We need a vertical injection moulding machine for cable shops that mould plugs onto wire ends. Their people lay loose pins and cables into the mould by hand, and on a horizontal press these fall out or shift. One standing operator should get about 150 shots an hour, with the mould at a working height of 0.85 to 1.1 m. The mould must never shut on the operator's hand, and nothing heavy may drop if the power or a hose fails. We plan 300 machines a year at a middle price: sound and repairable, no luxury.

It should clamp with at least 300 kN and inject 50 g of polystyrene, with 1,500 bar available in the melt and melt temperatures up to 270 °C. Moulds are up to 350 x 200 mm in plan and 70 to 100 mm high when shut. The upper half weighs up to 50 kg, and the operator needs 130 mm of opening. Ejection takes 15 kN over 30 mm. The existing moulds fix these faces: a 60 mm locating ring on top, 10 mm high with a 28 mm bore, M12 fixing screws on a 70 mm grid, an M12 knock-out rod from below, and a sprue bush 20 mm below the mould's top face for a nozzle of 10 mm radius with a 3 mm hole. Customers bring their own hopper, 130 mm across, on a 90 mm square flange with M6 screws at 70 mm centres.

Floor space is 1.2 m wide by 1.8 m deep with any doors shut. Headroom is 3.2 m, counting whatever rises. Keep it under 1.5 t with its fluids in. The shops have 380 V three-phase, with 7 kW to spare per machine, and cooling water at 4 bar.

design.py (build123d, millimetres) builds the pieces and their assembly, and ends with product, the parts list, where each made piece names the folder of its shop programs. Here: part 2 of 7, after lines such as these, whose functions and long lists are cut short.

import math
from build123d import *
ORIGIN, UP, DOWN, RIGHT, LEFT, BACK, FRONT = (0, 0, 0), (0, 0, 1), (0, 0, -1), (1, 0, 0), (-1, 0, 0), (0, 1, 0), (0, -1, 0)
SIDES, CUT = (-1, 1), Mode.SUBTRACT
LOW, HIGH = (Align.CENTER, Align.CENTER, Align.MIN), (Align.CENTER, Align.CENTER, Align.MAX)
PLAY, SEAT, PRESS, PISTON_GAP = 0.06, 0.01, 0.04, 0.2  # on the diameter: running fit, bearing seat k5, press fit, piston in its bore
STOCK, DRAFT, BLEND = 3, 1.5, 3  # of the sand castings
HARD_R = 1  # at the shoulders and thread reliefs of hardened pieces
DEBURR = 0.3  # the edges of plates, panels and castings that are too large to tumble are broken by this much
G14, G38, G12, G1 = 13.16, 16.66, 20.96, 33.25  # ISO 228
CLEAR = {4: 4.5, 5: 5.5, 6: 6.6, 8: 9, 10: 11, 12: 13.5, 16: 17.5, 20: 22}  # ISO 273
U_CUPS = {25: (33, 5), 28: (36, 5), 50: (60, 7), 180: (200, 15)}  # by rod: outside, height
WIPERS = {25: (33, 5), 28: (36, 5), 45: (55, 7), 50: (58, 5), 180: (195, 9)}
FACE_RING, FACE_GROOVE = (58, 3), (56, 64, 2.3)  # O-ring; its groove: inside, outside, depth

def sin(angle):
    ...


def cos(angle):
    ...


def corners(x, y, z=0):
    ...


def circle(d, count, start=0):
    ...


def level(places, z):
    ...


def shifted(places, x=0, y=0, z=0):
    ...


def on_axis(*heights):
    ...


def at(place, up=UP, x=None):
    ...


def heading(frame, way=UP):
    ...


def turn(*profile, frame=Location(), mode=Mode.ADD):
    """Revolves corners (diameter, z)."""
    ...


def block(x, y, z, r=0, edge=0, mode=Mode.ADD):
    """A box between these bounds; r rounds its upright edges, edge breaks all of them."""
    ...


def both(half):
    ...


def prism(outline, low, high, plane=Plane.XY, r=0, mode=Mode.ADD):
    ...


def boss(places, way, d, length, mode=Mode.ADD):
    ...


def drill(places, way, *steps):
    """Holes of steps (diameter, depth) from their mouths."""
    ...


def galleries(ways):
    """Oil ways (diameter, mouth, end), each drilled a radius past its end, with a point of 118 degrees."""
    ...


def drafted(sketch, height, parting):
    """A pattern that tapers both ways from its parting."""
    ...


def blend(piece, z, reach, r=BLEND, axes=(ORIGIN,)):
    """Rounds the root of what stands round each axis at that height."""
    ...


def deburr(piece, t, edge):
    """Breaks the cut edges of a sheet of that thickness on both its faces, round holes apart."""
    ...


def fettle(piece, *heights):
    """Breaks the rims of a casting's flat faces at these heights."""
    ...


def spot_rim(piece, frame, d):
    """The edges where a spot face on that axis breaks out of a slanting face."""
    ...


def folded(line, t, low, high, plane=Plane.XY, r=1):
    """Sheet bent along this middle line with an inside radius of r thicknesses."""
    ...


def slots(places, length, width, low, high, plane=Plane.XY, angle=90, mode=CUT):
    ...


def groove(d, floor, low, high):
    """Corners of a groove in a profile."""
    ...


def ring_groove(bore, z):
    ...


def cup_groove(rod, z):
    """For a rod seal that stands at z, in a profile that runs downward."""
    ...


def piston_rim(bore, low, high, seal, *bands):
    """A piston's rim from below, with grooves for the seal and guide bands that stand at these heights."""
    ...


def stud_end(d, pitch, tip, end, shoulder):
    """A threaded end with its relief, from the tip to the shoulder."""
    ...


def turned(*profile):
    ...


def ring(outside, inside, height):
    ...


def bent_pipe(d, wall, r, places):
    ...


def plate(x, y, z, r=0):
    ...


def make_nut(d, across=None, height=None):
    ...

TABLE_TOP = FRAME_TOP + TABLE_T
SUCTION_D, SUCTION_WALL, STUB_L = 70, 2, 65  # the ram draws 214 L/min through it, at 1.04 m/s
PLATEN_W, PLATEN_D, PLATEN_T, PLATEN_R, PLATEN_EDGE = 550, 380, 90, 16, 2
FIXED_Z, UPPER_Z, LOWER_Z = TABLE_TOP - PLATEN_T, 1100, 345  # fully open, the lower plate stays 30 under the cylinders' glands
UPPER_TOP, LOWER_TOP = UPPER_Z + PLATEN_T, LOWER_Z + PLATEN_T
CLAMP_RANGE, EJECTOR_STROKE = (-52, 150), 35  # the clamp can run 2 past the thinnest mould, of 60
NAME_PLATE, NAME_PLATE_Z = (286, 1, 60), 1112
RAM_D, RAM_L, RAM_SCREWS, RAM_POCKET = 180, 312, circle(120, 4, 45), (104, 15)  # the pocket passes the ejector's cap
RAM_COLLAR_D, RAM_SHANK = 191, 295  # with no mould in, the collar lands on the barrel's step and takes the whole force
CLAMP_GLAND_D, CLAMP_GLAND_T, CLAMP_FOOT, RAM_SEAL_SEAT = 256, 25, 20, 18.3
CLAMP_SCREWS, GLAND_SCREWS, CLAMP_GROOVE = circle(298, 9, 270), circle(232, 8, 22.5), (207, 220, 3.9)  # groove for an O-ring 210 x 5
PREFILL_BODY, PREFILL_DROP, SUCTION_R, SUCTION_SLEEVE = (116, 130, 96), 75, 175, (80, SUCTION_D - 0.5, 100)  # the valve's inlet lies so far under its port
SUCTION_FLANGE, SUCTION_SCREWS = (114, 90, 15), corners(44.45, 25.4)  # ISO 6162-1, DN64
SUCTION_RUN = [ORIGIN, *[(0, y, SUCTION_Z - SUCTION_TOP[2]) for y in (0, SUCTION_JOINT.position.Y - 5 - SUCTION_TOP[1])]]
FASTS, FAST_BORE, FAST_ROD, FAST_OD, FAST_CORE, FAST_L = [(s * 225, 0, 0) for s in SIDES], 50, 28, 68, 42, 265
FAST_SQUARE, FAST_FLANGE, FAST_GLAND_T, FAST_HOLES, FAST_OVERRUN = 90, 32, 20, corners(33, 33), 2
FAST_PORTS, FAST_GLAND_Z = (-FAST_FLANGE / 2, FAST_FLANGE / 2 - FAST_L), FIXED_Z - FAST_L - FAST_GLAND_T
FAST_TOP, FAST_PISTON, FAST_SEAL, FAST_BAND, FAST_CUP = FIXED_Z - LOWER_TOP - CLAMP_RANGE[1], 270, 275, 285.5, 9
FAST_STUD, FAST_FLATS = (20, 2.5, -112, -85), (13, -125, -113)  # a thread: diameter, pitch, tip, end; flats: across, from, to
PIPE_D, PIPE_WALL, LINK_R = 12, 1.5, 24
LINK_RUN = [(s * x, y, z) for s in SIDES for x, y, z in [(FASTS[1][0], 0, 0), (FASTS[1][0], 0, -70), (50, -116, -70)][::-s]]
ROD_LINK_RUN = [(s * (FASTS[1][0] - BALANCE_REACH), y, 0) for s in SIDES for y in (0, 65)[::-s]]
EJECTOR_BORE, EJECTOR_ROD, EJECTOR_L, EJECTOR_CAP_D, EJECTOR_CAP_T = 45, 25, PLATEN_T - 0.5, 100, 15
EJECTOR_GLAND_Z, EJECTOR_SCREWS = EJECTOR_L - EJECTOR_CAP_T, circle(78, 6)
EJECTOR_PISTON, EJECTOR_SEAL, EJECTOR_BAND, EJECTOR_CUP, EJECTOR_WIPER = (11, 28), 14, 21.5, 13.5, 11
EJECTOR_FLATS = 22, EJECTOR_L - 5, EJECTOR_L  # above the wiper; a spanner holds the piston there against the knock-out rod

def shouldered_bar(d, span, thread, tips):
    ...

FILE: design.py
def make_clamp_gland():
    (wiper, seat), spigot, bore, t = WIPERS[RAM_D], U_CUPS[RAM_D][0] - 0.1, RAM_D + 0.3, CLAMP_GLAND_T
    with BuildPart() as gland:
        turn((wiper, 0), (CLAMP_GLAND_D - 2, 0), (CLAMP_GLAND_D, 1), (CLAMP_GLAND_D, t), (spigot, t), (spigot, t + 2.5), (spigot - 1, t + 3), (bore, t + 3), (bore, seat), (wiper, seat))
        drill(GLAND_SCREWS, UP, (18, 11), (12, t))  # ISO 273 coarse: the spigot alone locates the gland
    return gland.part


def make_ram():
    d = RAM_D - 2 * PLAY
    with BuildPart() as ram:
        turn((0, 0), (d - 3, 0), (d, 5), (d, RAM_SHANK - 4), (d - 1, RAM_SHANK - 4), (d - 1, RAM_SHANK), (RAM_COLLAR_D, RAM_SHANK), (RAM_COLLAR_D, RAM_L - 2), (RAM_COLLAR_D - 4, RAM_L), (0, RAM_L))
        drill(on_axis(RAM_L), DOWN, RAM_POCKET, (12, RAM_POCKET[1] + 24))  # the thread takes an eye bolt
        drill(RAM_SCREWS, UP, (16, 36))
    return ram.part


def cast_fast_barrel():
    h, root = FAST_SQUARE / 2, FAST_FLANGE + STOCK - 0.5
    flare = [(0, 0), (FAST_SQUARE - 2, 0), (FAST_SQUARE - 2, root), (FAST_OD + 8, root), (FAST_OD, FAST_FLANGE + 14)]
    with BuildPart() as casting:
        turn(*[(d, z - FAST_L) for d, z in flare], *[(d, -z) for d, z in flare[::-1]])
        for z in (-root, root - FAST_L):
            blend(casting, z, FAST_OD / 2 + 5, 2 * BLEND)
        for z in FAST_PORTS:
            with BuildSketch(Plane.XZ, mode=Mode.PRIVATE) as flange:
                with Locations((0, z)):
                    Rectangle(FAST_SQUARE + 2, FAST_FLANGE + 2 * STOCK + 2)
            drafted(flange.sketch, h + STOCK, Plane.XZ)
    return casting.part


def make_fast_barrel():
    h, (_, recess, depth) = FAST_SQUARE / 2, FACE_GROOVE
    mouth = [(recess, 0), (recess, depth), (FAST_BORE + 2, depth), (FAST_BORE, depth + 2)]
    with BuildPart() as barrel:
        add(cast_fast_barrel())
        block(both(FAST_SQUARE), both(h), (-FAST_L, 0), mode=Mode.INTERSECT)
        turn(*groove(2 * FAST_SQUARE, FAST_OD + 3, -FAST_FLANGE - 10, -FAST_FLANGE), mode=CUT)
        turn((0, -FAST_L), *[(d, z - FAST_L) for d, z in mouth], *[(d, -z) for d, z in mouth[::-1]], (0, 0), mode=CUT)
        for s in SIDES:
            drill([(0, s * h, z) for z in FAST_PORTS], (0, -s, 0), (G38, 15), (8, h))
        drill(FAST_HOLES, DOWN, (CLEAR[8], FAST_FLANGE))
        drill(level(FAST_HOLES, -FAST_L), UP, (8, 18))
    return barrel.part


def make_fast_rod():
    d, (thread, _, tip, _), (across, low, high) = FAST_ROD - PLAY, FAST_STUD, FAST_FLATS
    with BuildPart() as rod:
        turn((0, low + 1), (15, low + 1), (16, low + 1.5), (16, tip), (thread, tip + 2), (thread, 0), (d - 2, 0), (d, 3), (d, FAST_PISTON),
             *piston_rim(FAST_BORE, FAST_PISTON, FAST_TOP - 20, FAST_SEAL, FAST_BAND), (30, FAST_TOP - 20), (30, FAST_TOP - 1), (28, FAST_TOP), (0, FAST_TOP))
        for s in SIDES:
            block(both(thread), (s * across / 2, s * thread), (low, high), mode=CUT)
    return rod.part


def make_fast_gland():
    (wiper, seat), t, top = WIPERS[FAST_ROD], FAST_GLAND_T, LOWER_TOP + FAST_PISTON + CLAMP_RANGE[0] - FAST_OVERRUN - FAST_GLAND_Z
    with BuildPart() as gland:
        block(both(FAST_SQUARE / 2), both(FAST_SQUARE / 2), (0, t), 12)
        turn((0, t), (FAST_BORE - PLAY, t), (FAST_BORE - PLAY, t + 9), (FAST_BORE - 2, t + 10), (40, t + 10), (40, top), (0, top))
        turn((0, top), (FAST_ROD + 2, top), (FAST_ROD, top - 1), *cup_groove(FAST_ROD, FAST_CUP), (FAST_ROD, seat), (wiper, seat), (wiper, 0), (0, 0), mode=CUT)
        drill(FAST_HOLES, UP, (15, 9), (CLEAR[8], t))
    return gland.part


def make_link_pipe():
    return bent_pipe(PIPE_D, PIPE_WALL, LINK_R, LINK_RUN)


def make_rod_link_pipe():
    return bent_pipe(PIPE_D, PIPE_WALL, LINK_R, ROD_LINK_RUN)


def make_suction_pipe():
    return bent_pipe(SUCTION_D, SUCTION_WALL, SUCTION_R, SUCTION_RUN)


def make_suction_flange():
    width, depth, t = SUCTION_FLANGE
    with BuildPart() as flange:
        block(both(width / 2), both(depth / 2), (0, t), 12)
        for places, d in (([ORIGIN], SUCTION_D - 2 * SUCTION_WALL), (SUCTION_SCREWS, CLEAR[12])):
            drill(places, UP, (d, t))
    return flange.part


def make_ejector_piston():
    d, (low, high), (across, *flats) = EJECTOR_ROD - PLAY, EJECTOR_PISTON, EJECTOR_FLATS
    with BuildPart() as piston:
        turn((0, 0), (23, 0), (25, 1), (25, low), *piston_rim(EJECTOR_BORE, low, high, EJECTOR_SEAL, EJECTOR_BAND), (d, high), (d, EJECTOR_L - 1.5), (d - 1.5, EJECTOR_L), (0, EJECTOR_L))
        drill(on_axis(EJECTOR_L), DOWN, (12, 22))  # for the mould's knock-out rod
        for s in SIDES:
            block(both(EJECTOR_ROD), (s * across / 2, s * EJECTOR_ROD), flats, mode=CUT)
    return piston.part


def face_groove(z):
    inner, outer, depth = FACE_GROOVE
    return [(outer, z), (outer, z - depth), (inner, z - depth), (inner, z)]


def make_ejector_cap():
    with BuildPart() as cap:
        turn((0, 0), (EJECTOR_CAP_D - 2, 0), (EJECTOR_CAP_D, 1), (EJECTOR_CAP_D, EJECTOR_CAP_T), *face_groove(EJECTOR_CAP_T), (0, EJECTOR_CAP_T))
        drill(EJECTOR_SCREWS, UP, (14, 8), (CLEAR[8], EJECTOR_CAP_T))
    return cap.part


def make_ejector_gland():
    t, top, wiper = EJECTOR_CAP_T, EJECTOR_L - EJECTOR_PISTON[1] - EJECTOR_STROKE, WIPERS[EJECTOR_ROD][0]
    with BuildPart() as gland:
        turn((wiper, 0), (EJECTOR_CAP_D - 1, 0), (EJECTOR_CAP_D, 0.5), (EJECTOR_CAP_D, t), *face_groove(t), (EJECTOR_BORE - PLAY, t), (EJECTOR_BORE - PLAY, t + 5), (EJECTOR_BORE - 2, t + 6),
             (39, t + 6), (39, top), (EJECTOR_ROD + 2, top), (EJECTOR_ROD, top - 1), *cup_groove(EJECTOR_ROD, EJECTOR_CUP), (EJECTOR_ROD, EJECTOR_WIPER), (wiper, EJECTOR_WIPER))
        drill(EJECTOR_SCREWS, UP, (14, 8), (CLEAR[8], t))
    return gland.part


# The slotted rack rides on the upper platen; its three sensors pass a flag that stands on the table

BRACKET_T, FLAG_T, RACK_T, RACK_BEND = 4, 5, 6, 1.25
SENSOR_SLOT, SENSOR_NOSE, SENSOR_GAP = 12.5, 14, 2  # a sensor's two nuts set its gap to half its range
CLAMP_RACK_AT, CLAMP_RACK_W, CLAMP_RACK_Z, CLAMP_SLOTS = (-PLATEN_W / 2, -80, UPPER_Z), 100, (25, 437), ((190, 355), 150)  # slots: middles, length
CLAMP_RACK_SCREWS = [(-PLATEN_W / 2, -52, z) for z in (1145, 1175)]
CLAMP_SENSORS = [(x, CLAMP_RACK_AT[1] - BRACKET_T / 2, z) for x, z in ((-296, 1310), (-327, 1522), (-358, 1496))]  # open, shut, slow; set for a mould of 60
FLAG_POST_D, FLAG_FOOT, CLAMP_FLAG_Z, CLAMP_FLAG = 20, (44, 68, 8), 1450, (80, 25)
FLAG_POST_AT, FLAG_FOOT_HOLES = (-304, CLAMP_SENSORS[0][1] + SENSOR_NOSE + SENSOR_GAP + FLAG_T + FLAG_POST_D / 2), circle(44, 2, 90)
FLAG_FOOT_SCREWS = shifted(FLAG_FOOT_HOLES, *FLAG_POST_AT)


def make_clamp_rack(edge=DEBURR):
    rows, length = CLAMP_SLOTS
    with BuildPart() as rack:
        folded([(-CLAMP_RACK_W, 0), (-BRACKET_T / 2, 0), (-BRACKET_T / 2, 42)], BRACKET_T, *CLAMP_RACK_Z)
        slots([(x - CLAMP_RACK_AT[0], z) for x, _, _ in CLAMP_SENSORS for z in rows], length, SENSOR_SLOT, *both(BRACKET_T), Plane.XZ)
        drill([Vector(p) - CLAMP_RACK_AT for p in CLAMP_RACK_SCREWS], LEFT, (CLEAR[6], BRACKET_T))
        deburr(rack, BRACKET_T, edge)
    return rack.part


def make_flag_foot():
    width, length, t = FLAG_FOOT
    with BuildPart() as foot:
        block(both(width / 2), both(length / 2), (0, t), 8)
        drill(FLAG_FOOT_HOLES, UP, (CLEAR[8], t))
    return foot.part


def make_flag_post():
    with BuildPart() as post:
        boss([ORIGIN], UP, FLAG_POST_D, CLAMP_FLAG_Z + CLAMP_FLAG[1] + 3 - TABLE_TOP - FLAG_FOOT[2])
    return post.part


def make_clamp_flag():
    return plate(both(CLAMP_FLAG[0] / 2), both(FLAG_T / 2), (0, CLAMP_FLAG[1]))


def make_name_plate(edge=DEBURR):
    width, t, height = NAME_PLATE
    with BuildPart() as sign:
        block(both(width / 2), both(t / 2), (0, height))
        deburr(sign, t, edge)
    return sign.part


def make_sign(width, height):
    return plate(both(width / 2), both(height / 2), (0, NAME_PLATE[1]), 2)


# ---- Carriage: four columns guide it, two cylinders 40/25 press the nozzle on with 21 kN and lift it 170

CARRIAGE_Z, CARRIAGE_T, CARRIAGE_X, CARRIAGE_Y, CARRIAGE_SKIN, NOZZLE_STROKE = 1568, 50, 210, 138, 2, 170  # skin: depth of the spot faces underneath
CARRIAGE_TOP = CARRIAGE_Z + CARRIAGE_T
COLUMNS, COLUMN_D, COLUMN_L, COLUMN_FLATS = corners(148, 105), 40, 635, (36, 8, 32)
COLUMN_PILOT, COLUMN_PILOT_L, COLUMN_STUD = 30, 12, (24, 2, -48, -16)  # columns and lift rods are screwed in with thread lock
GUIDE_BORE, GUIDE_BUSH_L, GUIDE_BOSS_D, GUIDE_BOSS_L = 44, 40, 60, 35
LIFT_X, LIFT_BORE, LIFT_ROD, LIFT_OD, LIFT_WAIST, LIFT_L, LIFT_FOOT, LIFT_CROWN, LIFT_PORT = 178, 40, 25, 68, 60, 254, 45, 28, -230.5
LIFT_RELIEF = 42.5, -223.5, -219  # the port opens into a step wider than the seal, and a cone of 16 degrees leads on into the bore: diameter, from, to
LIFTS, LIFT_SCREWS, LIFT_GLAND_Z = [(s * LIFT_X, 0, 0) for s in SIDES], corners(LIFT_X, 20), CARRIAGE_Z - LIFT_L
LIFT_TOP, LIFT_PISTON, LIFT_SEAL, LIFT_BAND = CARRIAGE_Z - LIFT_CROWN - UPPER_TOP, 329, 332.5, 340.5
LIFT_STUD, LIFT_FLATS, LIFT_SLOT = (16, 2, -24, -4), (22, 6, 24), (4, 2)
GLAND_STUD, GLAND_SOCKET, LIFT_GLAND_T, LIFT_CUP = (44, 1.5, 13, 4), (44, 1.5, 11.5 - LIFT_L, 1.5 - LIFT_L), 12, -4
GLAND_PINS, BANJO_Z = level(circle(46, 2), -LIFT_GLAND_T), 33
CHECK_Y, CHECK_SEAT, CHECK_HOLES = 142, 50, corners(36, 15)  # pad of the pilot check valve
CHECK_PORTS, CHECK_SCREWS = [(-16, CHECK_Y, 21), (16, CHECK_Y, BANJO_Z)], [(x, CHECK_Y, CARRIAGE_T / 2 - z) for x, z, _ in CHECK_HOLES]
LIFT_SINK = 18, 11  # counterbore for the lift barrels' screws
LIFT_SEAT_STEPS = (LIFT_OD + 2, STOCK), (6, STOCK + CHECK_PORTS[0][2] + 1)  # a lift barrel's seat under the carriage, and the way up to its oil
BARREL_SEAT, THROAT_BORE, THROAT_L = 70, 66, 35  # the barrel fits the plate, and the boss under it stands clear
THROAT_PORTS, THROAT_STEPS, THROAT_CROSS = [(s * 60, CARRIAGE_Y - 2, 10) for s in SIDES], [(21, 8), (G14, 20)], -45  # water runs round the feed throat in a drilled U
EXPANDER, EXPANDER_SEAT, EARTH_AT = (8, 10), 11, (0, 85, 0)  # the drillings' plugs: diameter, length; depth of their seats; the earth screw
EXPANDER_SPOT = 10, 5  # each of the carriage's drillings starts on a spot face square to it: diameter, depth
GUARD_HALF, GUARD_T, GUARD_GAP, GUARD_Z = 48, 1, 5, 1196
GUARD_SCREWS = {s: [(s * (GUARD_HALF - GUARD_T / 2), y, -22) for y in (-16, 36)] for s in SIDES}
LIFT_ORIFICE = 2  # holds the nozzle's speed down whatever the flow valve is set to


def lift_feeds():
    return [(LIFT_ORIFICE, port, (port[0], CHECK_Y - 19, port[2])) for port in CHECK_PORTS]


def lift_ways():
    """From each end of the carriage, over a lift cylinder's axis, to the fork behind the pilot check."""
    ways = []
    for _, _, fork in lift_feeds():
        for x, _, _ in LIFTS:
            run = Vector(x, 0, fork[2]) - fork
            ways.append((7, Vector(x, 0, fork[2]) + run * (CARRIAGE_X - LIFT_X) / abs(run.X), Vector(fork)))
    return ways


def throat_legs():
    return [(6, (x, y - 10, z), (x, THROAT_CROSS, z)) for x, y, z in THROAT_PORTS]


def plugged_ways():
    x, _, z = THROAT_PORTS[1]
    return [*lift_ways(), (7, Vector(-CARRIAGE_X, THROAT_CROSS, z), Vector(x, THROAT_CROSS, z))]


def expander_seats():
    return [at(mouth, end - mouth, UP) * Pos(0, 0, EXPANDER_SPOT[1]) for _, mouth, end in plugged_ways()]


def cast_carriage():
    parting, end = Plane.XY.offset(CARRIAGE_T / 2), CARRIAGE_X + STOCK
    half = [(171, -CARRIAGE_Y), (end, -38), (end, 38), (171, CARRIAGE_Y), (CHECK_SEAT + 2, CARRIAGE_Y), (CHECK_SEAT - 5, CHECK_Y + STOCK)]
    neck = [(26, -51), (GUARD_HALF + STOCK, -26), (GUARD_HALF + STOCK, 55)]
    with BuildPart() as casting:
        with BuildSketch(parting, mode=Mode.PRIVATE) as outline:
            Polygon(*half, *[(-x, y) for x, y in half[::-1]], align=None)
            fillet([v for v in outline.vertices() if abs(abs(v.X) - 171) < 1], 33)
        block(both(2 * end), both(end), (-CARRIAGE_SKIN, CARRIAGE_T / 2))
        with BuildSketch(mode=Mode.PRIVATE) as throat:
            Polygon(*neck, *[(-x, y) for x, y in neck[::-1]], align=None)
            fillet(throat.vertices(), 10)
        extrude(throat.sketch, THROAT_L, dir=DOWN, taper=DRAFT)
        with Locations(*COLUMNS):
            Cone(GUIDE_BOSS_D / 2, GUIDE_BOSS_D / 2 + 1, GUIDE_BOSS_L, align=HIGH)
        blend(casting, -CARRIAGE_SKIN, 80, axes=[ORIGIN, *COLUMNS])
        extrude(outline.sketch, CARRIAGE_T / 2 + GUIDE_BOSS_L + 1, dir=DOWN, taper=DRAFT, mode=Mode.INTERSECT)
        extrude(outline.sketch, CARRIAGE_T / 2 + STOCK, taper=DRAFT)
    return casting.part


def make_carriage():
    with BuildPart() as carriage:
        add(cast_carriage())
        block(both(CARRIAGE_X), both(CHECK_Y), both(CARRIAGE_T), mode=Mode.INTERSECT)
        fettle(carriage, -CARRIAGE_SKIN, CARRIAGE_T)
        for s in SIDES:
            block((s * (GUARD_HALF - GUARD_T / 2), s * 70), (-60, 70), (-THROAT_L, -GUARD_GAP), mode=CUT)
            drill([(s * CARRIAGE_X, 0, BANJO_Z)], (-s, 0, 0), (G14, 13), (6, CARRIAGE_X - LIFT_X))
            drill(GUARD_SCREWS[s], (-s, 0, 0), (5, 10))
        drill(level(COLUMNS, CARRIAGE_T), DOWN, (GUIDE_BORE, CARRIAGE_T + GUIDE_BOSS_L))
        turn((0, -THROAT_L), (THROAT_BORE, -THROAT_L), (THROAT_BORE, -2), (BARREL_SEAT, -2), (BARREL_SEAT, CARRIAGE_T - 1.5), (BARREL_SEAT + 3, CARRIAGE_T), (0, CARRIAGE_T), mode=CUT)
        drill(on_axis(FEED_Z - CARRIAGE_Z), FEED_WAY, (FEED_D, FEED_L))
        drill(level(RODS, -STOCK), UP, (58, STOCK), (ROD_THREAD + 0.1, CARRIAGE_T + STOCK))
        drill(level(LIFTS, -STOCK), UP, *LIFT_SEAT_STEPS)
        drill(level(LIFT_SCREWS, CARRIAGE_T), DOWN, LIFT_SINK)
        chamfer(carriage.edges(Select.LAST).filter_by(GeomType.CIRCLE).group_by(Axis.Z)[-1], DEBURR)
        drill(level(LIFT_SCREWS, CARRIAGE_T), DOWN, (CLEAR[10], CARRIAGE_T))
        drill(level(BARREL_SCREWS, CARRIAGE_T), DOWN, (10, 21))
        drill(level(SHOT_RACK_SCREWS, CARRIAGE_T), DOWN, (6, 16))
        drill([CARRIAGE_MOUNT], DOWN, (4, 8))
        drill(CHECK_SCREWS, FRONT, (6, 14))
        drill(shifted(THROAT_PORTS, y=THROAT_STEPS[0][1]), FRONT, *THROAT_STEPS)
        drill(level([EARTH_AT], -STOCK), UP, (30, STOCK), (6, STOCK + 16))
        galleries(lift_feeds() + throat_legs() + plugged_ways())
        for seat in expander_seats():
            drill([seat.position], heading(seat, DOWN), (EXPANDER_SPOT[0], 3 * EXPANDER_SPOT[1]))
            drill([seat.position], heading(seat), (EXPANDER[0], EXPANDER_SEAT))
            turn((0, 0), (EXPANDER[0] + 2 * DEBURR, 0), (EXPANDER[0], DEBURR), (0, DEBURR), frame=seat, mode=CUT)
        spots = [*[(seat, EXPANDER_SPOT[0]) for seat in expander_seats()], *[(at(port, FRONT), THROAT_STEPS[0][0]) for port in THROAT_PORTS]]
        chamfer([edge for frame, d in spots for edge in spot_rim(carriage, frame, d) if abs(edge.center().X) > CHECK_SEAT + 2], DEBURR)
        chamfer([edge for edge in carriage.edges().filter_by(Axis.Y) if abs(edge.center().Z) < 0.01 and abs(edge.center().X) > CARRIAGE_X - 0.01], DEBURR)
    return carriage.part


def make_column():
    d, pilot, (across, low, high) = COLUMN_D - PLAY, COLUMN_PILOT - PLAY / 2, COLUMN_FLATS
    with BuildPart() as column:
        turn(*stud_end(*COLUMN_STUD, -COLUMN_PILOT_L), (pilot - 1, -COLUMN_PILOT_L), (pilot, 0.5 - COLUMN_PILOT_L), (pilot, 0), (d, 0), (d, COLUMN_L - 3), (d - 3, COLUMN_L), (0, COLUMN_L))
        for s in SIDES:
            block(both(COLUMN_D), (s * across / 2, s * COLUMN_D), (low, high), mode=CUT)
    return column.part


def lift_rod_blank():
    d = LIFT_ROD - PLAY
    return turned(*stud_end(*LIFT_STUD, 0), (d - 2, 0), (d, 3), (d, LIFT_PISTON), *piston_rim(LIFT_BORE, LIFT_PISTON, LIFT_TOP - 3, LIFT_SEAL, LIFT_BAND),
                  (30, LIFT_TOP - 3), (30, LIFT_TOP), (0, LIFT_TOP))


def make_lift_rod():
    (across, low, high), (width, depth) = LIFT_FLATS, LIFT_SLOT
    with BuildPart() as rod:
        add(lift_rod_blank())
        for s in SIDES:
            block(both(LIFT_ROD), (s * across / 2, s * LIFT_ROD), (low, high), mode=CUT)
        block(both(LIFT_BORE), both(width / 2), (LIFT_TOP - depth, LIFT_TOP), mode=CUT)
    return rod.part


def make_lift_barrel():
    (thread, _, end, mouth), (wide, cone, bore), low, seat = GLAND_SOCKET, LIFT_RELIEF, -LIFT_L, CARRIAGE_X - LIFT_X
    with BuildPart() as barrel:
        turn((50, low), (LIFT_OD - 2, low), (LIFT_OD, low + 1), (LIFT_OD, low + LIFT_FOOT), (LIFT_WAIST, low + LIFT_FOOT + 8), (LIFT_WAIST, -LIFT_FOOT - 8), (LIFT_OD, -LIFT_FOOT), (LIFT_OD, -1),
             (LIFT_OD - 2, 0), (0, 0), (0, -LIFT_CROWN), (LIFT_BORE, -LIFT_CROWN), (LIFT_BORE, bore), (wide, cone), (wide, end + 3), (thread + 0.5, end + 3), (thread + 0.5, end),
             (thread, end), (thread, mouth), (50, mouth))
        block((seat, LIFT_OD), both(LIFT_OD), (low, low / 2), mode=CUT)
        drill([(seat, 0, LIFT_PORT)], LEFT, (G14, seat))
        drill([ORIGIN], DOWN, (14, 1.5), (6, LIFT_CROWN))
        drill([(0, y, 0) for _, y, _ in LIFT_SCREWS[1::2]], DOWN, (10, 21))
    return barrel.part


def make_lift_gland():
    (wiper, seat), low, top = WIPERS[LIFT_ROD], -LIFT_GLAND_T, UPPER_TOP + LIFT_PISTON - NOZZLE_STROKE - LIFT_GLAND_Z
    with BuildPart() as gland:
        turn((wiper, low), (56, low), (58, low + 1), (58, 0), *stud_end(*GLAND_STUD, 0)[:0:-1], (33, GLAND_STUD[2]), (33, top), (LIFT_ROD + 1, top), (LIFT_ROD, top - 0.5),
             *cup_groove(LIFT_ROD, LIFT_CUP), (LIFT_ROD, low + seat), (wiper, low + seat))
        drill(GLAND_PINS, UP, (5, 6))
    return gland.part


# The nozzle rack stands on the upper platen; its sensor sees the foot of a lift barrel once the nozzle touches the mould

NOZZLE_RACK, NOZZLE_RACK_SIZE, NOZZLE_SLOT = Pos(-LIFT_X, 0, UPPER_TOP) * Rot(0, 0, 30), (30, 170), (142, 40)  # slot: middle, length
NOZZLE_RACK_Y = LIFT_OD / 2 + SENSOR_GAP + SENSOR_NOSE - RACK_T / 2
NOZZLE_RACK_SCREWS, NOZZLE_SENSOR = [(s * 7.5, 29, 0) for s in SIDES], NOZZLE_RACK * at((0, NOZZLE_RACK_Y + RACK_T / 2, 132), FRONT)


def make_nozzle_rack():
    (width, height), (middle, length) = NOZZLE_RACK_SIZE, NOZZLE_SLOT
    with BuildPart() as rack:
        folded([(NOZZLE_RACK_Y, height), (NOZZLE_RACK_Y, RACK_T / 2), (16, RACK_T / 2)], RACK_T, *both(width / 2), Plane.YZ, RACK_BEND)
        slots([(0, middle)], length, SENSOR_SLOT, *both(RACK_T), Plane.XZ.offset(-NOZZLE_RACK_Y))
        drill(NOZZLE_RACK_SCREWS, UP, (CLEAR[6], RACK_T))
    return rack.part


BANJO_EYE, BANJO_STOP = 12, 18  # the pipe's axis over the seat; its end from the bolt


def make_lift_pipe():
    return ring(PIPE_D, PIPE_D - 2 * PIPE_WALL, BANJO_Z - LIFT_PORT - 2 * BANJO_STOP)


# ---- Barrel and screw: 26 x 125 sweeps 66 cm3, or 60 g of polystyrene

BARREL_Z, BARREL_D, BARREL_FLANGE_D, BARREL_FLANGE_T, BARREL_SCREWS = 1150, 60, 128, 18, circle(94, 4, 45)
BARREL_TOP, BARREL_WAIST = CARRIAGE_TOP + BARREL_FLANGE_T, 48  # the waist keeps the bands' heat from the throat
HEATERS, HEATER_L, HEATER_LUG = [1152 + 100 * k for k in range(4)], 80, (-9, 39)
PROBE_WELLS = [(0, BARREL_D / 2, z + HEATER_L + 10 - BARREL_Z) for z in HEATERS[::2]]  # between the two bands of each zone
FEED_Z, FEED_D, FEED_L, FEED_TILT = 1579, 24, 90, 38
FEED_WAY = Vector(0, -sin(FEED_TILT), cos(FEED_TILT))
SLEEVE_D, SLEEVE_BORE, SLEEVE_L, SLEEVE_COLLAR = 32, 26.4, 106, (40, 4)  # it carries the bore on over the flights of the charged screw
END_CAP_T, END_CAP_HEX, CAP_STUD, CAP_SOCKET, MELT_BORE = 22, (50, 18), (40, 2, 21, 3.5), (40, 2, 18, 0), 8  # the hexagon takes 1200 N m on the bench, for 188 kN
CAP_LAND = 33, 1  # only this raised land touches the barrel; at 1830 bar it keeps 410 MPa, and melt over all of it would lift with 157 kN: outside, height
CAP_CONE, NOZZLE_SOCKET = (15, -0.5), (20, 1.5, -6, -END_CAP_T)  # the cone stays 3 from the tip at the end of the stroke
NOZZLE_Z, NOZZLE_HEX, NOZZLE_R, NOZZLE_HOLE, NOZZLE_LAND, NOZZLE_STUD = 1080, 30, 10, 3, 8, (20, 1.5, 50.5, 64)  # it reaches 20 into the mould
NOZZLE_D, NOZZLE_BAND, NOZZLE_PROBE_AT = 22, (21, 15), (0, NOZZLE_HEX / 2, 42)  # its heater: foot, length; its probe
SCREW_Z, SPINDLE_Z, SCREW_D, SCREW_PLAY, SCREW_PITCH, SCREW_SHANK = 1230, 1793, 26, 0.12, 26, 24
SCREW_ZONES, SCREW_ROOTS, FLIGHT_W, ROOT_R = (4, 4, 8), (22.4, 18), 3, 0.8  # turns that meter, compress and feed; root at both ends
SCREW_TURNS, SCREW_NECK = sum(SCREW_ZONES), (17.6, 10)  # the channel runs out in a neck above the feed opening: across, long
TIP_STEM, TIP_SHOULDER, FLUTE_CIRCLE, FLUTE_W, SEAT_RING_T, CHECK_RING_L = 20, -28, 22, 6, 6, 18
KEY_AT, KEY_W, KEY_H, KEY_L, KEYWAY = (8, 0, 1819), 8, 7, 40, 3.3  # DIN 6885 for 24 and 25
COLLAR_D, COLLAR_NECK, COLLAR_T = 38, 21, 6  # the collar only draws the screw back, so its groove is shallow and round-cornered
COLLAR_GROOVE = SPINDLE_Z - SCREW_Z - COLLAR_T - 0.1, SPINDLE_Z - SCREW_Z


def make_barrel():
    length, flange, base = BARREL_TOP - BARREL_Z, CARRIAGE_TOP - BARREL_Z, CARRIAGE_Z - BARREL_Z
    seat, (thread, _, end, _), (recess, depth) = BARREL_SEAT - PLAY, CAP_SOCKET, SLEEVE_COLLAR
    with BuildPart() as barrel:
        turn((thread + 1, 0), (BARREL_D - 2, 0), (BARREL_D, 1), (BARREL_D, base - 34), (BARREL_WAIST, base - 24), (BARREL_WAIST, base - 13), (BARREL_D, base - 3), (BARREL_D, base),
             (seat - 2, base), (seat, base + 1), (seat, flange), (BARREL_FLANGE_D, flange), (BARREL_FLANGE_D, length - 1), (BARREL_FLANGE_D - 2, length), (recess, length),
             (recess, length - depth), (SCREW_D + 1, length - depth), (SCREW_D, length - depth - 2), (SCREW_D, END_CAP_T), (thread + 0.5, END_CAP_T), (thread + 0.5, end), (thread, end), (thread, 0.5))
        blend(barrel, flange, BARREL_SEAT / 2, HARD_R)
        drill(on_axis(FEED_Z - BARREL_Z), FEED_WAY, (FEED_D, FEED_L))
        drill(level(BARREL_SCREWS, length), DOWN, (CLEAR[10], BARREL_FLANGE_T))
        drill(PROBE_WELLS, FRONT, (10, 10))
    return barrel.part


def make_screw_sleeve():
    collar, low = SLEEVE_COLLAR[0] - PLAY, -SLEEVE_COLLAR[1]
    return turned((SLEEVE_BORE, low), (collar, low), (collar, 0), (SLEEVE_D, 0), (SLEEVE_D, SLEEVE_L - 1), (SLEEVE_D - 2, SLEEVE_L), (SLEEVE_BORE + 1, SLEEVE_L), (SLEEVE_BORE, SLEEVE_L - 1))


def end_cap_blank():
    (thread, _, floor, low), top, (wide, narrow), (land, rise) = NOZZLE_SOCKET, END_CAP_T, CAP_CONE, CAP_LAND
    with BuildPart() as cap:
        turn((thread + 1, low), (BARREL_D - 6, low), (BARREL_D, low + 2), (BARREL_D, -0.5), *stud_end(*CAP_STUD, -0.5)[:0:-1], (land + rise, top - rise), (land, top), (SCREW_D, top),
             (SCREW_D, wide), (MELT_BORE, narrow), (MELT_BORE, floor), (thread + 0.5, floor), (thread + 0.5, floor - 3), (thread, floor - 3), (thread, low + 0.5))
        for z in (-0.5, CAP_STUD[3]):
            fillet(cap.edges().filter_by(GeomType.CIRCLE).filter_by(lambda edge: abs(edge.arc_center.Z - z) < 0.01 and MELT_BORE < edge.radius < CAP_STUD[0] / 2 - 1), HARD_R)
    return cap.part


def make_end_cap():
    across, height = END_CAP_HEX
    with BuildPart() as cap:
        add(end_cap_blank())
        with BuildSketch(Plane.XY.offset(-END_CAP_T)):
            Circle(BARREL_D)
            RegularPolygon(across / 2, 6, major_radius=False, mode=CUT)
        extrude(amount=height, mode=CUT)
    return cap.part


def make_nozzle():
    (d, pitch, end, top), corner, (foot, length) = NOZZLE_STUD, NOZZLE_HEX / cos(30) + 0.2, NOZZLE_BAND
    shoulder = foot + length + 0.5
    with BuildPart() as nozzle:
        turn((0, NOZZLE_R), (2 * NOZZLE_R, NOZZLE_R), (2 * NOZZLE_R, foot - 3), (NOZZLE_D, foot - 0.5), (NOZZLE_D, shoulder), (NOZZLE_HEX - 1, shoulder), (corner, shoulder + 1.5), (corner, end - 3),
             *stud_end(d, pitch, top, end, end - 3)[::-1])
        for z in (end - 3, end):
            blend(nozzle, z, d / 2 - 1, HARD_R)
        with Locations((0, 0, NOZZLE_R)):
            Sphere(NOZZLE_R, arc_size2=0, align=None)
        prism([p[:2] for p in circle(NOZZLE_HEX / cos(30), 6)], 0, top, mode=Mode.INTERSECT)
        turn((0, 0), (NOZZLE_HOLE, 0), (NOZZLE_HOLE, NOZZLE_LAND - 0.9), (MELT_BORE, NOZZLE_LAND), (MELT_BORE, top), (0, top), mode=CUT)
        drill([NOZZLE_PROBE_AT], FRONT, (6, 6))
    return nozzle.part


def screw_blank():
    d, shank, flights, top = SCREW_D - SCREW_PLAY, SCREW_SHANK - PLAY, SCREW_TURNS * SCREW_PITCH, COLLAR_GROOVE[1] + SCREW_SOCKET
    ends = flights - SCREW_NECK[1], flights
    with BuildPart() as blank:
        turn((12, 0), (d, 0), *groove(d, SCREW_NECK[0], *ends), (d, flights + 3), (shank, flights + 4.8), *groove(shank, COLLAR_NECK, *COLLAR_GROOVE),
             (shank, top - 1), (shank - 2, top), (0, top), (0, TIP_STEM + 6), (12, TIP_STEM + 6))
        for z in ends:
            blend(blank, z, SCREW_NECK[0] / 2 + 0.5, HARD_R)
        for z in COLLAR_GROOVE:
            blend(blank, z, COLLAR_NECK / 2 + 0.5, HARD_R)
    return blank.part


def screw_channel(start, end):
    """One turn of the channel between these roots."""
    width = SCREW_PITCH - FLIGHT_W
    with BuildPart() as channel:
        sections = []
        for k in range(25):
            with BuildSketch(Plane.XZ.rotated((0, 0, 15 * k)), mode=Mode.PRIVATE) as section:
                with Locations(((start + (end - start) * k / 24) / 2, SCREW_PITCH * k / 24 - width / 2)):
                    RectangleRounded(8, width, ROOT_R, align=(Align.MIN, Align.CENTER))
            sections.append(section.sketch)
        loft(sections)
    return channel.part


def make_screw():
    (metering, compression, _), (shallow, deep) = SCREW_ZONES, SCREW_ROOTS
    roots = [shallow + (deep - shallow) * min(1, max(0, k - metering) / compression) for k in range(SCREW_TURNS + 2)]
    channels, neck = {pair: screw_channel(*pair) for pair in set(zip(roots, roots[1:]))}, Plane.XY.offset(SCREW_TURNS * SCREW_PITCH - SCREW_NECK[1] / 2)
    with BuildPart() as screw:
        add(screw_blank())
        slots([(0, KEY_AT[2] - SCREW_Z)], KEY_L, KEY_W, KEY_AT[0], SCREW_D, Plane.YZ)
        for k, pair in enumerate(zip(roots, roots[1:])):
            channel = Pos(0, 0, k * SCREW_PITCH) * channels[pair]
            add(channel.split(neck, Keep.BOTTOM) if k >= SCREW_TURNS - 1 else channel, mode=CUT, clean=False)
    return screw.part

def make_screw_tip():
    with BuildPart() as tip:
        turn((0, -49.5), (3, -49.5), (24.5, TIP_SHOULDER - 5), (24.5, TIP_SHOULDER), (15, TIP_SHOULDER), (15, -SEAT_RING_T), (12, -SEAT_RING_T), (12, TIP_STEM - 1.2), (9.6, TIP_STEM), (0, TIP_STEM))
        blend(tip, TIP_SHOULDER, 8, HARD_R)
        blend(tip, -SEAT_RING_T, 7, HARD_R / 2)
        with BuildSketch(Plane.XY.offset(TIP_SHOULDER + 0.5)):
            with PolarLocations(FLUTE_CIRCLE / 2 + 5, 4):
                SlotCenterToCenter(10, FLUTE_W)
        extrude(amount=-25, mode=CUT)
    return tip.part


def make_check_ring():
    return ring(SCREW_D - PLAY, 19.5, CHECK_RING_L)


def make_seat_ring():
    return turned((12.1, 0), (22.5, 0), (22.5, SEAT_RING_T), (13.1, SEAT_RING_T), (12.1, SEAT_RING_T - 0.5))


def make_key():
    with BuildPart() as key:
        slots([(0, 0)], KEY_L, KEY_W, 0, KEY_H, Plane.YZ, mode=Mode.ADD)
    return key.part


def make_collar_half():
    with BuildPart() as half:
        add(ring(COLLAR_D, COLLAR_NECK + 0.1, COLLAR_T))
        for z in (0, COLLAR_T):
            blend(half, z, COLLAR_NECK / 2 + 0.5, HARD_R)
        split(bisect_by=Plane.YZ.offset(0.5))
    return half.part


def make_heater_guard(edge=DEBURR):
    half = [(GUARD_HALF, 50), (GUARD_HALF, -34), (28, -54)]
    with BuildPart() as guard:
        folded([*half, *[(-x, y) for x, y in half[::-1]]], GUARD_T, 0, CARRIAGE_Z - GUARD_GAP - 1 - GUARD_Z)
        for s in SIDES:
            drill(shifted(GUARD_SCREWS[s], z=CARRIAGE_Z - GUARD_Z), (s, 0, 0), (CLEAR[5], GUARD_T))
        deburr(guard, GUARD_T, edge)
    return guard.part


# The feed chute leans forward from the barrel's flange; the hopper's tube is clamped in it by a thumb screw

CHUTE_FOOT_T, CHUTE_D, CHUTE_SOCKET_D, CHUTE_SOCKET_L, CHUTE_COLLAR_L, CHUTE_L, HOPPER_Z = 6, 45, 50, 100, 30, 144, 1787
CHUTE_Z, CHUTE_MOUTH = BARREL_TOP + CHUTE_FOOT_T, 32  # the mouth takes in the feed hole, and lies within the flange
CHUTE_CATCH = (CHUTE_D / 2, 0, CHUTE_SOCKET_L - CHUTE_COLLAR_L / 2 - (HOPPER_Z - CHUTE_Z) / cos(FEED_TILT))  # the tube's hole for the thumb screw's dog point


def on_feed(z, along=0):
    """The frame on the chute's axis at that height, and so much further along it."""
    return at(Vector(0, 0, FEED_Z) + FEED_WAY * ((z - FEED_Z) / FEED_WAY.Z + along), FEED_WAY)


def make_chute_foot():
    y = on_feed(CHUTE_Z).position.Y
    with BuildPart() as foot:
        boss([ORIGIN], UP, BARREL_FLANGE_D, CHUTE_FOOT_T)
        boss([(0, y - 6, 0)], UP, 64, CHUTE_FOOT_T)
        drill([ORIGIN], UP, (SLEEVE_D + 0.5, CHUTE_FOOT_T))
        drill([(0, y + 4, 0)], UP, (CHUTE_MOUTH, CHUTE_FOOT_T))
        drill(BARREL_SCREWS, UP, (CLEAR[10], CHUTE_FOOT_T))
    return foot.part


def mitred_tube(d, wall, low, high, keep):
    turn(*groove(d - 2 * wall, d, low, high))
    split(bisect_by=Plane(ORIGIN, z_dir=(0, sin(FEED_TILT), cos(FEED_TILT))), keep=keep)


def make_chute_socket():
    with BuildPart() as socket:
        mitred_tube(CHUTE_SOCKET_D, 2, -CHUTE_D, CHUTE_SOCKET_L, Keep.TOP)
        drill(on_axis(CHUTE_SOCKET_L - CHUTE_COLLAR_L / 2), RIGHT, (CLEAR[8], CHUTE_D))
    return socket.part


def make_chute_collar():
    with BuildPart() as collar:
        add(ring(65, CHUTE_SOCKET_D + 0.1, CHUTE_COLLAR_L))
        drill(on_axis(CHUTE_COLLAR_L / 2), RIGHT, (8, CHUTE_D))
    return collar.part


def make_chute_tube():
    with BuildPart() as tube:
        mitred_tube(CHUTE_D, 1.5, -CHUTE_L, CHUTE_D, Keep.BOTTOM)
        drill([CHUTE_CATCH], LEFT, (5.6, CHUTE_D / 2))
    return tube.part


def make_hopper_seat():
    with BuildPart() as seat:
        block(both(45), both(45), (0, CHUTE_FOOT_T), 6)
        slots([(0, 0)], 50, 40, 0, CHUTE_FOOT_T)
        drill(corners(35, 35), UP, (CLEAR[6], CHUTE_FOOT_T))
    return seat.part


# ---- Slide and injection cylinder: 95/50 gives 97 kN, or 1830 bar in the melt; an oil motor turns the screw

RODS, ROD_D, ROD_THREAD, SHOT_RANGE = [(s * 106, 0, 0) for s in SIDES], 40, 30, (-30, 95)
SLIDE_Z, SLIDE_T, SLIDE_PAD_X, YOKE_D, YOKE_END_D, HUB_D, HUB_L = 1853, 62, 145, 162, 76, 130, 33
SLIDE_TOP, SLIDE_NIPPLE = SLIDE_Z + SLIDE_T, (0, 77, 20)
RADIAL_BEARING, UPPER_BEARING, THRUST_BEARING, SPINDLE_SEAL = (55, 100, 21), (45, 75, 16), (60, 95, 26), (50, 72, 8)  # 6211, 6009, 51212: bore, outside, width
BEARING_SEAT, UPPER_SEAT, RING_FLOAT = RADIAL_BEARING[1] + 2 * SEAT, UPPER_BEARING[1] + 2 * SEAT, 0.3  # H7: both outer rings slide, and stop this far from their shoulders
PRELOAD_SPRING, PRELOAD_GAP = (99, 89, 0.6), 1.5  # under the lower outer ring, it keeps the thrust bearing seated: outside, inside, strip
BEARING_CAP_T, CAP_SCREWS, CAP_SPIGOT_H, CAP_LIP = 15, circle(115, 6), 3, 4
BEARING_CAP_Z, THRUST_BEARING_Z, RACE_T = SLIDE_Z - HUB_L - BEARING_CAP_T, 1860, 7.5
BEARINGS_Z = SLIDE_Z - HUB_L + CAP_SPIGOT_H + PRELOAD_GAP, THRUST_BEARING_Z + THRUST_BEARING[2] + RING_FLOAT  # the upper one stands just over the thrust bearing's housing washer
SPINDLE_L, SPINDLE_STUD, SCREW_SOCKET, MOTOR_SHAFT, MOTOR_SOCKET = 112, (45, 1.5, 0, 8), 50, 25, 48
NUT_D, NUT_SLOT, NUT_SOCKET, NUT_LOCK = 60, (6, 3), (45, 1.5, 0, 9), Rot(0, 0, -45) * at((0, 0, 4), RIGHT)
SAE_A_SPIGOT, SAE_A_EARS = (82.55, 6.4), [(s * 53.2, 0, 0) for s in SIDES]  # SAE J744, size A
STAYS, CAGE_POST, CAGE_L, CAP_SQUARE, CAP_R = corners(48, 48), (22, 13), 180, 124, 14
THRUST_Z, THRUST_T, THRUST_STUD = SLIDE_TOP + CAGE_L, 26, (30, 2, -25, -4)
HEAD_Z, HEAD_T, SPIGOT_H, HEAD_PORT, HEAD_WAY_Y = THRUST_Z + THRUST_T + SHOT_RANGE[1], 46, 10, (0, 77, 26), 36
HEAD_TOP, ROD_SPAN = HEAD_Z + HEAD_T, HEAD_Z - CARRIAGE_TOP
ROD_TIPS = -84, ROD_SPAN + 82
HEAD_BUSH_D, HEAD_BUSH_L, HEAD_CUP, HEAD_WIPER = 55, 30, 9.5, 6.5
SHOT_BORE, SHOT_ROD, SHOT_OD, SHOT_L, SHOT_CAP_T, STAY_TIPS = 95, 50, 115, 215, 40, (-24, 274)
SHOT_CAP_Z, CAP_PORT = HEAD_TOP + SHOT_L, (20, CAP_SQUARE / 2, SHOT_CAP_T / 2)
PISTON_Z, PISTON_T, PISTON_WEB, PISTON_SEAT, PISTON_RING = HEAD_TOP + SPIGOT_H - SHOT_RANGE[0], 40, 32, 30, 20
PISTON_SPAN, SHOT_SEAL, SHOT_BANDS = PISTON_Z - THRUST_Z - THRUST_T, 16.5, (6.5, 30.5)
PISTON_STUD = 24, 2, PISTON_SPAN + 62, PISTON_SPAN + 35


def yoke(z):
    """The outline of slide and cylinder head: a round middle, drawn out to the two rods."""
    x, big, small = RODS[1][0], YOKE_D / 2, YOKE_END_D / 2
    angle = math.degrees(math.acos((big - small) / x))
    near, far = Vector(big * cos(angle), big * sin(angle)), Vector(x + small * cos(angle), small * sin(angle))
    with BuildSketch(Plane.XY.offset(z), mode=Mode.PRIVATE) as outline:
        with BuildLine():
            for s in SIDES:
                ThreePointArc((-near.X, s * near.Y), (0, s * big), (near.X, s * near.Y))
                ThreePointArc((s * far.X, -far.Y), (s * (x + small), 0), (s * far.X, far.Y))
            for u, v, _ in corners(1, 1):
                Line((u * near.X, v * near.Y), (u * far.X, v * far.Y))
        make_face()
    return outline.sketch


def cast_slide():
    half = (SLIDE_T + STOCK) / 2
    parting = Plane.XY.offset(half)
    with BuildPart() as casting:
        drafted(yoke(half), half, parting)
        with BuildSketch(parting, mode=Mode.PRIVATE) as pad:
            Polygon((SLIDE_PAD_X - 25, -34), (SLIDE_PAD_X + STOCK, -18), (SLIDE_PAD_X + STOCK, 18), (SLIDE_PAD_X - 25, 34), align=None)
        drafted(pad.sketch, half, parting)
        Cone(HUB_D / 2, HUB_D / 2 + 1, HUB_L + STOCK, align=HIGH)
        blend(casting, 0, HUB_D / 2 + 2)
    return casting.part


def make_slide():
    radial, width, (_, thrust, height) = UPPER_SEAT, UPPER_BEARING[2], THRUST_BEARING
    shoulder, roof, recess = THRUST_BEARING_Z + height - SLIDE_Z, BEARINGS_Z[1] + width + RING_FLOAT - SLIDE_Z, SAE_A_SPIGOT[0] + 0.05
    stop = BEARINGS_Z[0] + RADIAL_BEARING[2] + RING_FLOAT - SLIDE_Z
    with BuildPart() as slide:
        add(cast_slide())
        block((-YOKE_D, SLIDE_PAD_X), both(YOKE_D), (-HUB_L, SLIDE_T), mode=Mode.INTERSECT)
        fettle(slide, 0, SLIDE_T)
        turn((0, -HUB_L), (BEARING_SEAT + 2, -HUB_L), (BEARING_SEAT, 1 - HUB_L), (BEARING_SEAT, stop), (thrust + 1, stop), (thrust + 1, shoulder - 9), (thrust + 0.1, shoulder - 8),
             (thrust + 0.1, shoulder), (radial, shoulder), (radial, roof), (radial - 6, roof), (radial - 6, SLIDE_T - 7), (recess, SLIDE_T - 7), (recess, SLIDE_T), (0, SLIDE_T), mode=CUT)
        drill(RODS, UP, (GUIDE_BORE, SLIDE_T))
        drill(level(STAYS, SLIDE_T), DOWN, (12, 33))
        drill(level(SAE_A_EARS, SLIDE_T), DOWN, (10, 21))
        drill(shifted(SHOT_FLAG_SCREWS, z=-SLIDE_Z), LEFT, (6, 12))
        drill(shifted([SLIDE_NIPPLE], y=5), FRONT, (14, 5), (6, 14), (4, 40))
        drill(level(CAP_SCREWS, -HUB_L), UP, (6, 16))
    return slide.part


def make_bearing_cap():
    (shaft, seal, _), t, top, spigot = SPINDLE_SEAL, BEARING_CAP_T, BEARING_CAP_T + CAP_SPIGOT_H, RADIAL_BEARING[1] - PLAY / 2
    with BuildPart() as cap:
        turn((shaft + 2, 0), (HUB_D - 2, 0), (HUB_D, 1), (HUB_D, t), (spigot, t), (spigot, top - 0.5), (spigot - 1, top), (seal + 2, top), (seal, top - 2), (seal, CAP_LIP), (shaft + 2, CAP_LIP))
        drill(CAP_SCREWS, UP, (11, 7), (CLEAR[6], t))
    return cap.part


def make_spindle():
    radial, thrust, neck, top = RADIAL_BEARING[0] + SEAT, THRUST_BEARING[0] + SEAT, UPPER_BEARING[0] + SEAT, SPINDLE_L
    lower, collar, upper, floor = BEARINGS_Z[0] + RADIAL_BEARING[2] - SPINDLE_Z, THRUST_BEARING_Z - SPINDLE_Z, BEARINGS_Z[1] - SPINDLE_Z, top - MOTOR_SOCKET
    land, step = SPINDLE_SEAL[0], BEARINGS_Z[0] - SPINDLE_Z - 2
    with BuildPart() as spindle:
        turn((SCREW_SHANK + 1, 0), *stud_end(*SPINDLE_STUD, 11)[1:], (land - 2, 11), (land, 13), (land, step - 2), (radial, step + 2), (radial, lower),
             (64, lower), (64, lower + 2), (82, lower + 2), (82, collar), (thrust, collar),
             (thrust, collar + 18), (52, collar + 24), (52, upper), (neck, upper), (neck, top - 1), (neck - 2, top), (MOTOR_SHAFT + 2, top), (MOTOR_SHAFT, top - 1), (MOTOR_SHAFT, floor),
             (0, floor), (0, SCREW_SOCKET), (SCREW_SHANK, SCREW_SOCKET), (SCREW_SHANK, 0.5))
        for d, span in ((SCREW_SHANK, (0, SCREW_SOCKET - 3)), (MOTOR_SHAFT, (floor + 3, top))):
            block((0, d / 2 + KEYWAY), both(KEY_W / 2), span, mode=CUT)
    return spindle.part


def make_screw_nut():
    (d, _, end, top), (width, depth), low = NUT_SOCKET, NUT_SLOT, -COLLAR_T - 8
    with BuildPart() as nut:
        turn((SCREW_D + 1, low), (NUT_D - 2, low), (NUT_D, low + 1), (NUT_D, top - 1), (NUT_D - 2, top), (d + 1, top), (d, top - 0.5), (d, end), (d + 0.5, end), (d + 0.5, end - 3),
             (COLLAR_D + 0.2, end - 3), (COLLAR_D + 0.2, -COLLAR_T), (SCREW_D + 1, -COLLAR_T))
        with PolarLocations(NUT_D / 2, 4):
            Box(2 * depth, width, NUT_D, mode=CUT)
        drill([NUT_LOCK.position], heading(NUT_LOCK), (5, NUT_D))
    return nut.part


def make_cage_post():
    return ring(*CAGE_POST, CAGE_L)


def make_thrust_plate():
    with BuildPart() as thrust:
        block(both(CAP_SQUARE / 2), both(CAP_SQUARE / 2), (0, THRUST_T), CAP_R)
        drill(level(STAYS, THRUST_T), DOWN, (20, 13), (CLEAR[12], THRUST_T))
        drill([ORIGIN], UP, (THRUST_STUD[0], THRUST_T))
        drill([(0, CAP_SQUARE / 2, THRUST_T / 2)], FRONT, (CLEAR[8], 30), (8, CAP_SQUARE / 2))
    return thrust.part


def make_piston_rod():
    d, seat, end = SHOT_ROD - PLAY, PISTON_SEAT - PLAY, PISTON_SPAN + PISTON_WEB - 1
    return turned(*stud_end(*THRUST_STUD, 0), (d - 1, 0), (d, 0.5), (d, PISTON_SPAN - 4), (d - 3, PISTON_SPAN), (seat, PISTON_SPAN), *ring_groove(PISTON_SEAT, PISTON_SPAN + PISTON_RING),
                  (seat, end - 1), (seat - 2, end), *stud_end(*PISTON_STUD, end)[::-1])


def make_injection_piston():
    return turned((PISTON_SEAT + 2, 0), (60, 0), (60, 3), *piston_rim(SHOT_BORE, 3, PISTON_T, SHOT_SEAL, *SHOT_BANDS), (56, PISTON_T), (56, PISTON_WEB), (PISTON_SEAT, PISTON_WEB), (PISTON_SEAT, 2))


def make_piston_nut():  # ISO 7040, M24 x 2
    with BuildPart() as nut:
        add(make_nut(24))
        turn((24, 21.5), (33.8, 21.5), (33.8, 26), (28.8, 28.7), (24, 28.7))
    return nut.part


def tube_spigot(frame):
    """Centres and seals an end of the injection tube."""
    turn((0, 0), (SHOT_BORE - PLAY, 0), *ring_groove(SHOT_BORE, SPIGOT_H / 2), (SHOT_BORE - PLAY, SPIGOT_H - 1), (SHOT_BORE - 2, SPIGOT_H), (0, SPIGOT_H), frame=frame)


def cast_cylinder_head():
    with BuildPart() as casting:
        drafted(yoke(HEAD_T / 2), HEAD_T / 2 + STOCK, Plane.XY.offset(HEAD_T / 2))
        with Locations((0, 0, HEAD_T)):
            Cone(SHOT_BORE / 2 + STOCK + 2, SHOT_BORE / 2 + STOCK, SPIGOT_H + STOCK, align=LOW)
        blend(casting, HEAD_T + STOCK, SHOT_OD / 2)
    return casting.part


def make_cylinder_head():
    top, bore, wiper = HEAD_T + SPIGOT_H, SHOT_ROD + 0.3, WIPERS[SHOT_ROD][0]
    with BuildPart() as head:
        add(cast_cylinder_head())
        block(both(YOKE_D), both(YOKE_D), (0, HEAD_T), mode=Mode.INTERSECT)
        fettle(head, 0, HEAD_T)
        tube_spigot(Pos(0, 0, HEAD_T))
        turn((0, top), (HEAD_BUSH_D + 1, top), (HEAD_BUSH_D, top - 1), (HEAD_BUSH_D, top - HEAD_BUSH_L), (bore, top - HEAD_BUSH_L), *[(max(d, bore), z) for d, z in cup_groove(SHOT_ROD, HEAD_CUP)],
             (bore, HEAD_WIPER), (wiper, HEAD_WIPER), (wiper, 0), (0, 0), mode=CUT)
        drill(RODS, UP, (ROD_THREAD + 0.1, HEAD_T))
        drill(level(STAYS, HEAD_T), DOWN, (16, 31))
        drill(shifted([HEAD_PORT], y=6), FRONT, (32, 6), (G12, 25), (9, HEAD_PORT[1] + 6 - HEAD_WAY_Y))
        drill([(0, HEAD_WAY_Y, top)], DOWN, (10, top - HEAD_PORT[2] + 6))
    return head.part


def make_injection_rod():
    return shouldered_bar(ROD_D, ROD_SPAN, ROD_THREAD, ROD_TIPS)


def make_injection_tube():
    return turned((SHOT_BORE + 2, 0), (SHOT_OD, 0), (SHOT_OD, SHOT_L), (SHOT_BORE + 2, SHOT_L), (SHOT_BORE, SHOT_L - 2), (SHOT_BORE, 2))


def make_injection_cap():
    with BuildPart() as cap:
        block(both(CAP_SQUARE / 2), both(CAP_SQUARE / 2), (0, SHOT_CAP_T), CAP_R)
        tube_spigot(at(ORIGIN, DOWN))
        drill(STAYS, UP, (CLEAR[16], SHOT_CAP_T))
        drill([CAP_PORT], FRONT, (G12, 19), (12, CAP_PORT[1] + 2))
        drill([(CAP_PORT[0], 0, -SPIGOT_H)], UP, (14, SPIGOT_H + CAP_PORT[2] + 7))
        drill(on_axis(SHOT_CAP_T), DOWN, (12, 26))  # its eye bolt hoists the injection unit off the rods, and draws the screw with it
    return cap.part


def make_stay():
    low, high = STAY_TIPS
    return turned((0, low), (13, low), (16, low + 1.5), (16, high - 1.5), (13, high), (0, high))


# The shot rack stands on the carriage; the slide's flag passes its two sensors

SHOT_RACK_AT, SHOT_RACK, SHOT_SLOTS, SHOT_RACK_SCREWS = (172.5, 40, CARRIAGE_TOP), (72, 284), ((88, 215), 115), [(x, 64, 0) for x in (148, 186)]
SHOT_SLOT_X = 15.5
SHOT_FLAG = 55, 20, 30  # reach, height, step; it is a step higher at the inner slots, so each column reaches the shots that the other's web hides
SHOT_SENSORS = [(SHOT_RACK_AT[0] + SHOT_SLOT_X, SHOT_RACK_AT[1] + RACK_T / 2, 1745 + z) for z in SHOT_RANGE]  # cushion, shot size
SHOT_FLAG_SCREWS = [(SLIDE_PAD_X, 0, SLIDE_Z + SLIDE_T / 2 + s * 15) for s in SIDES]
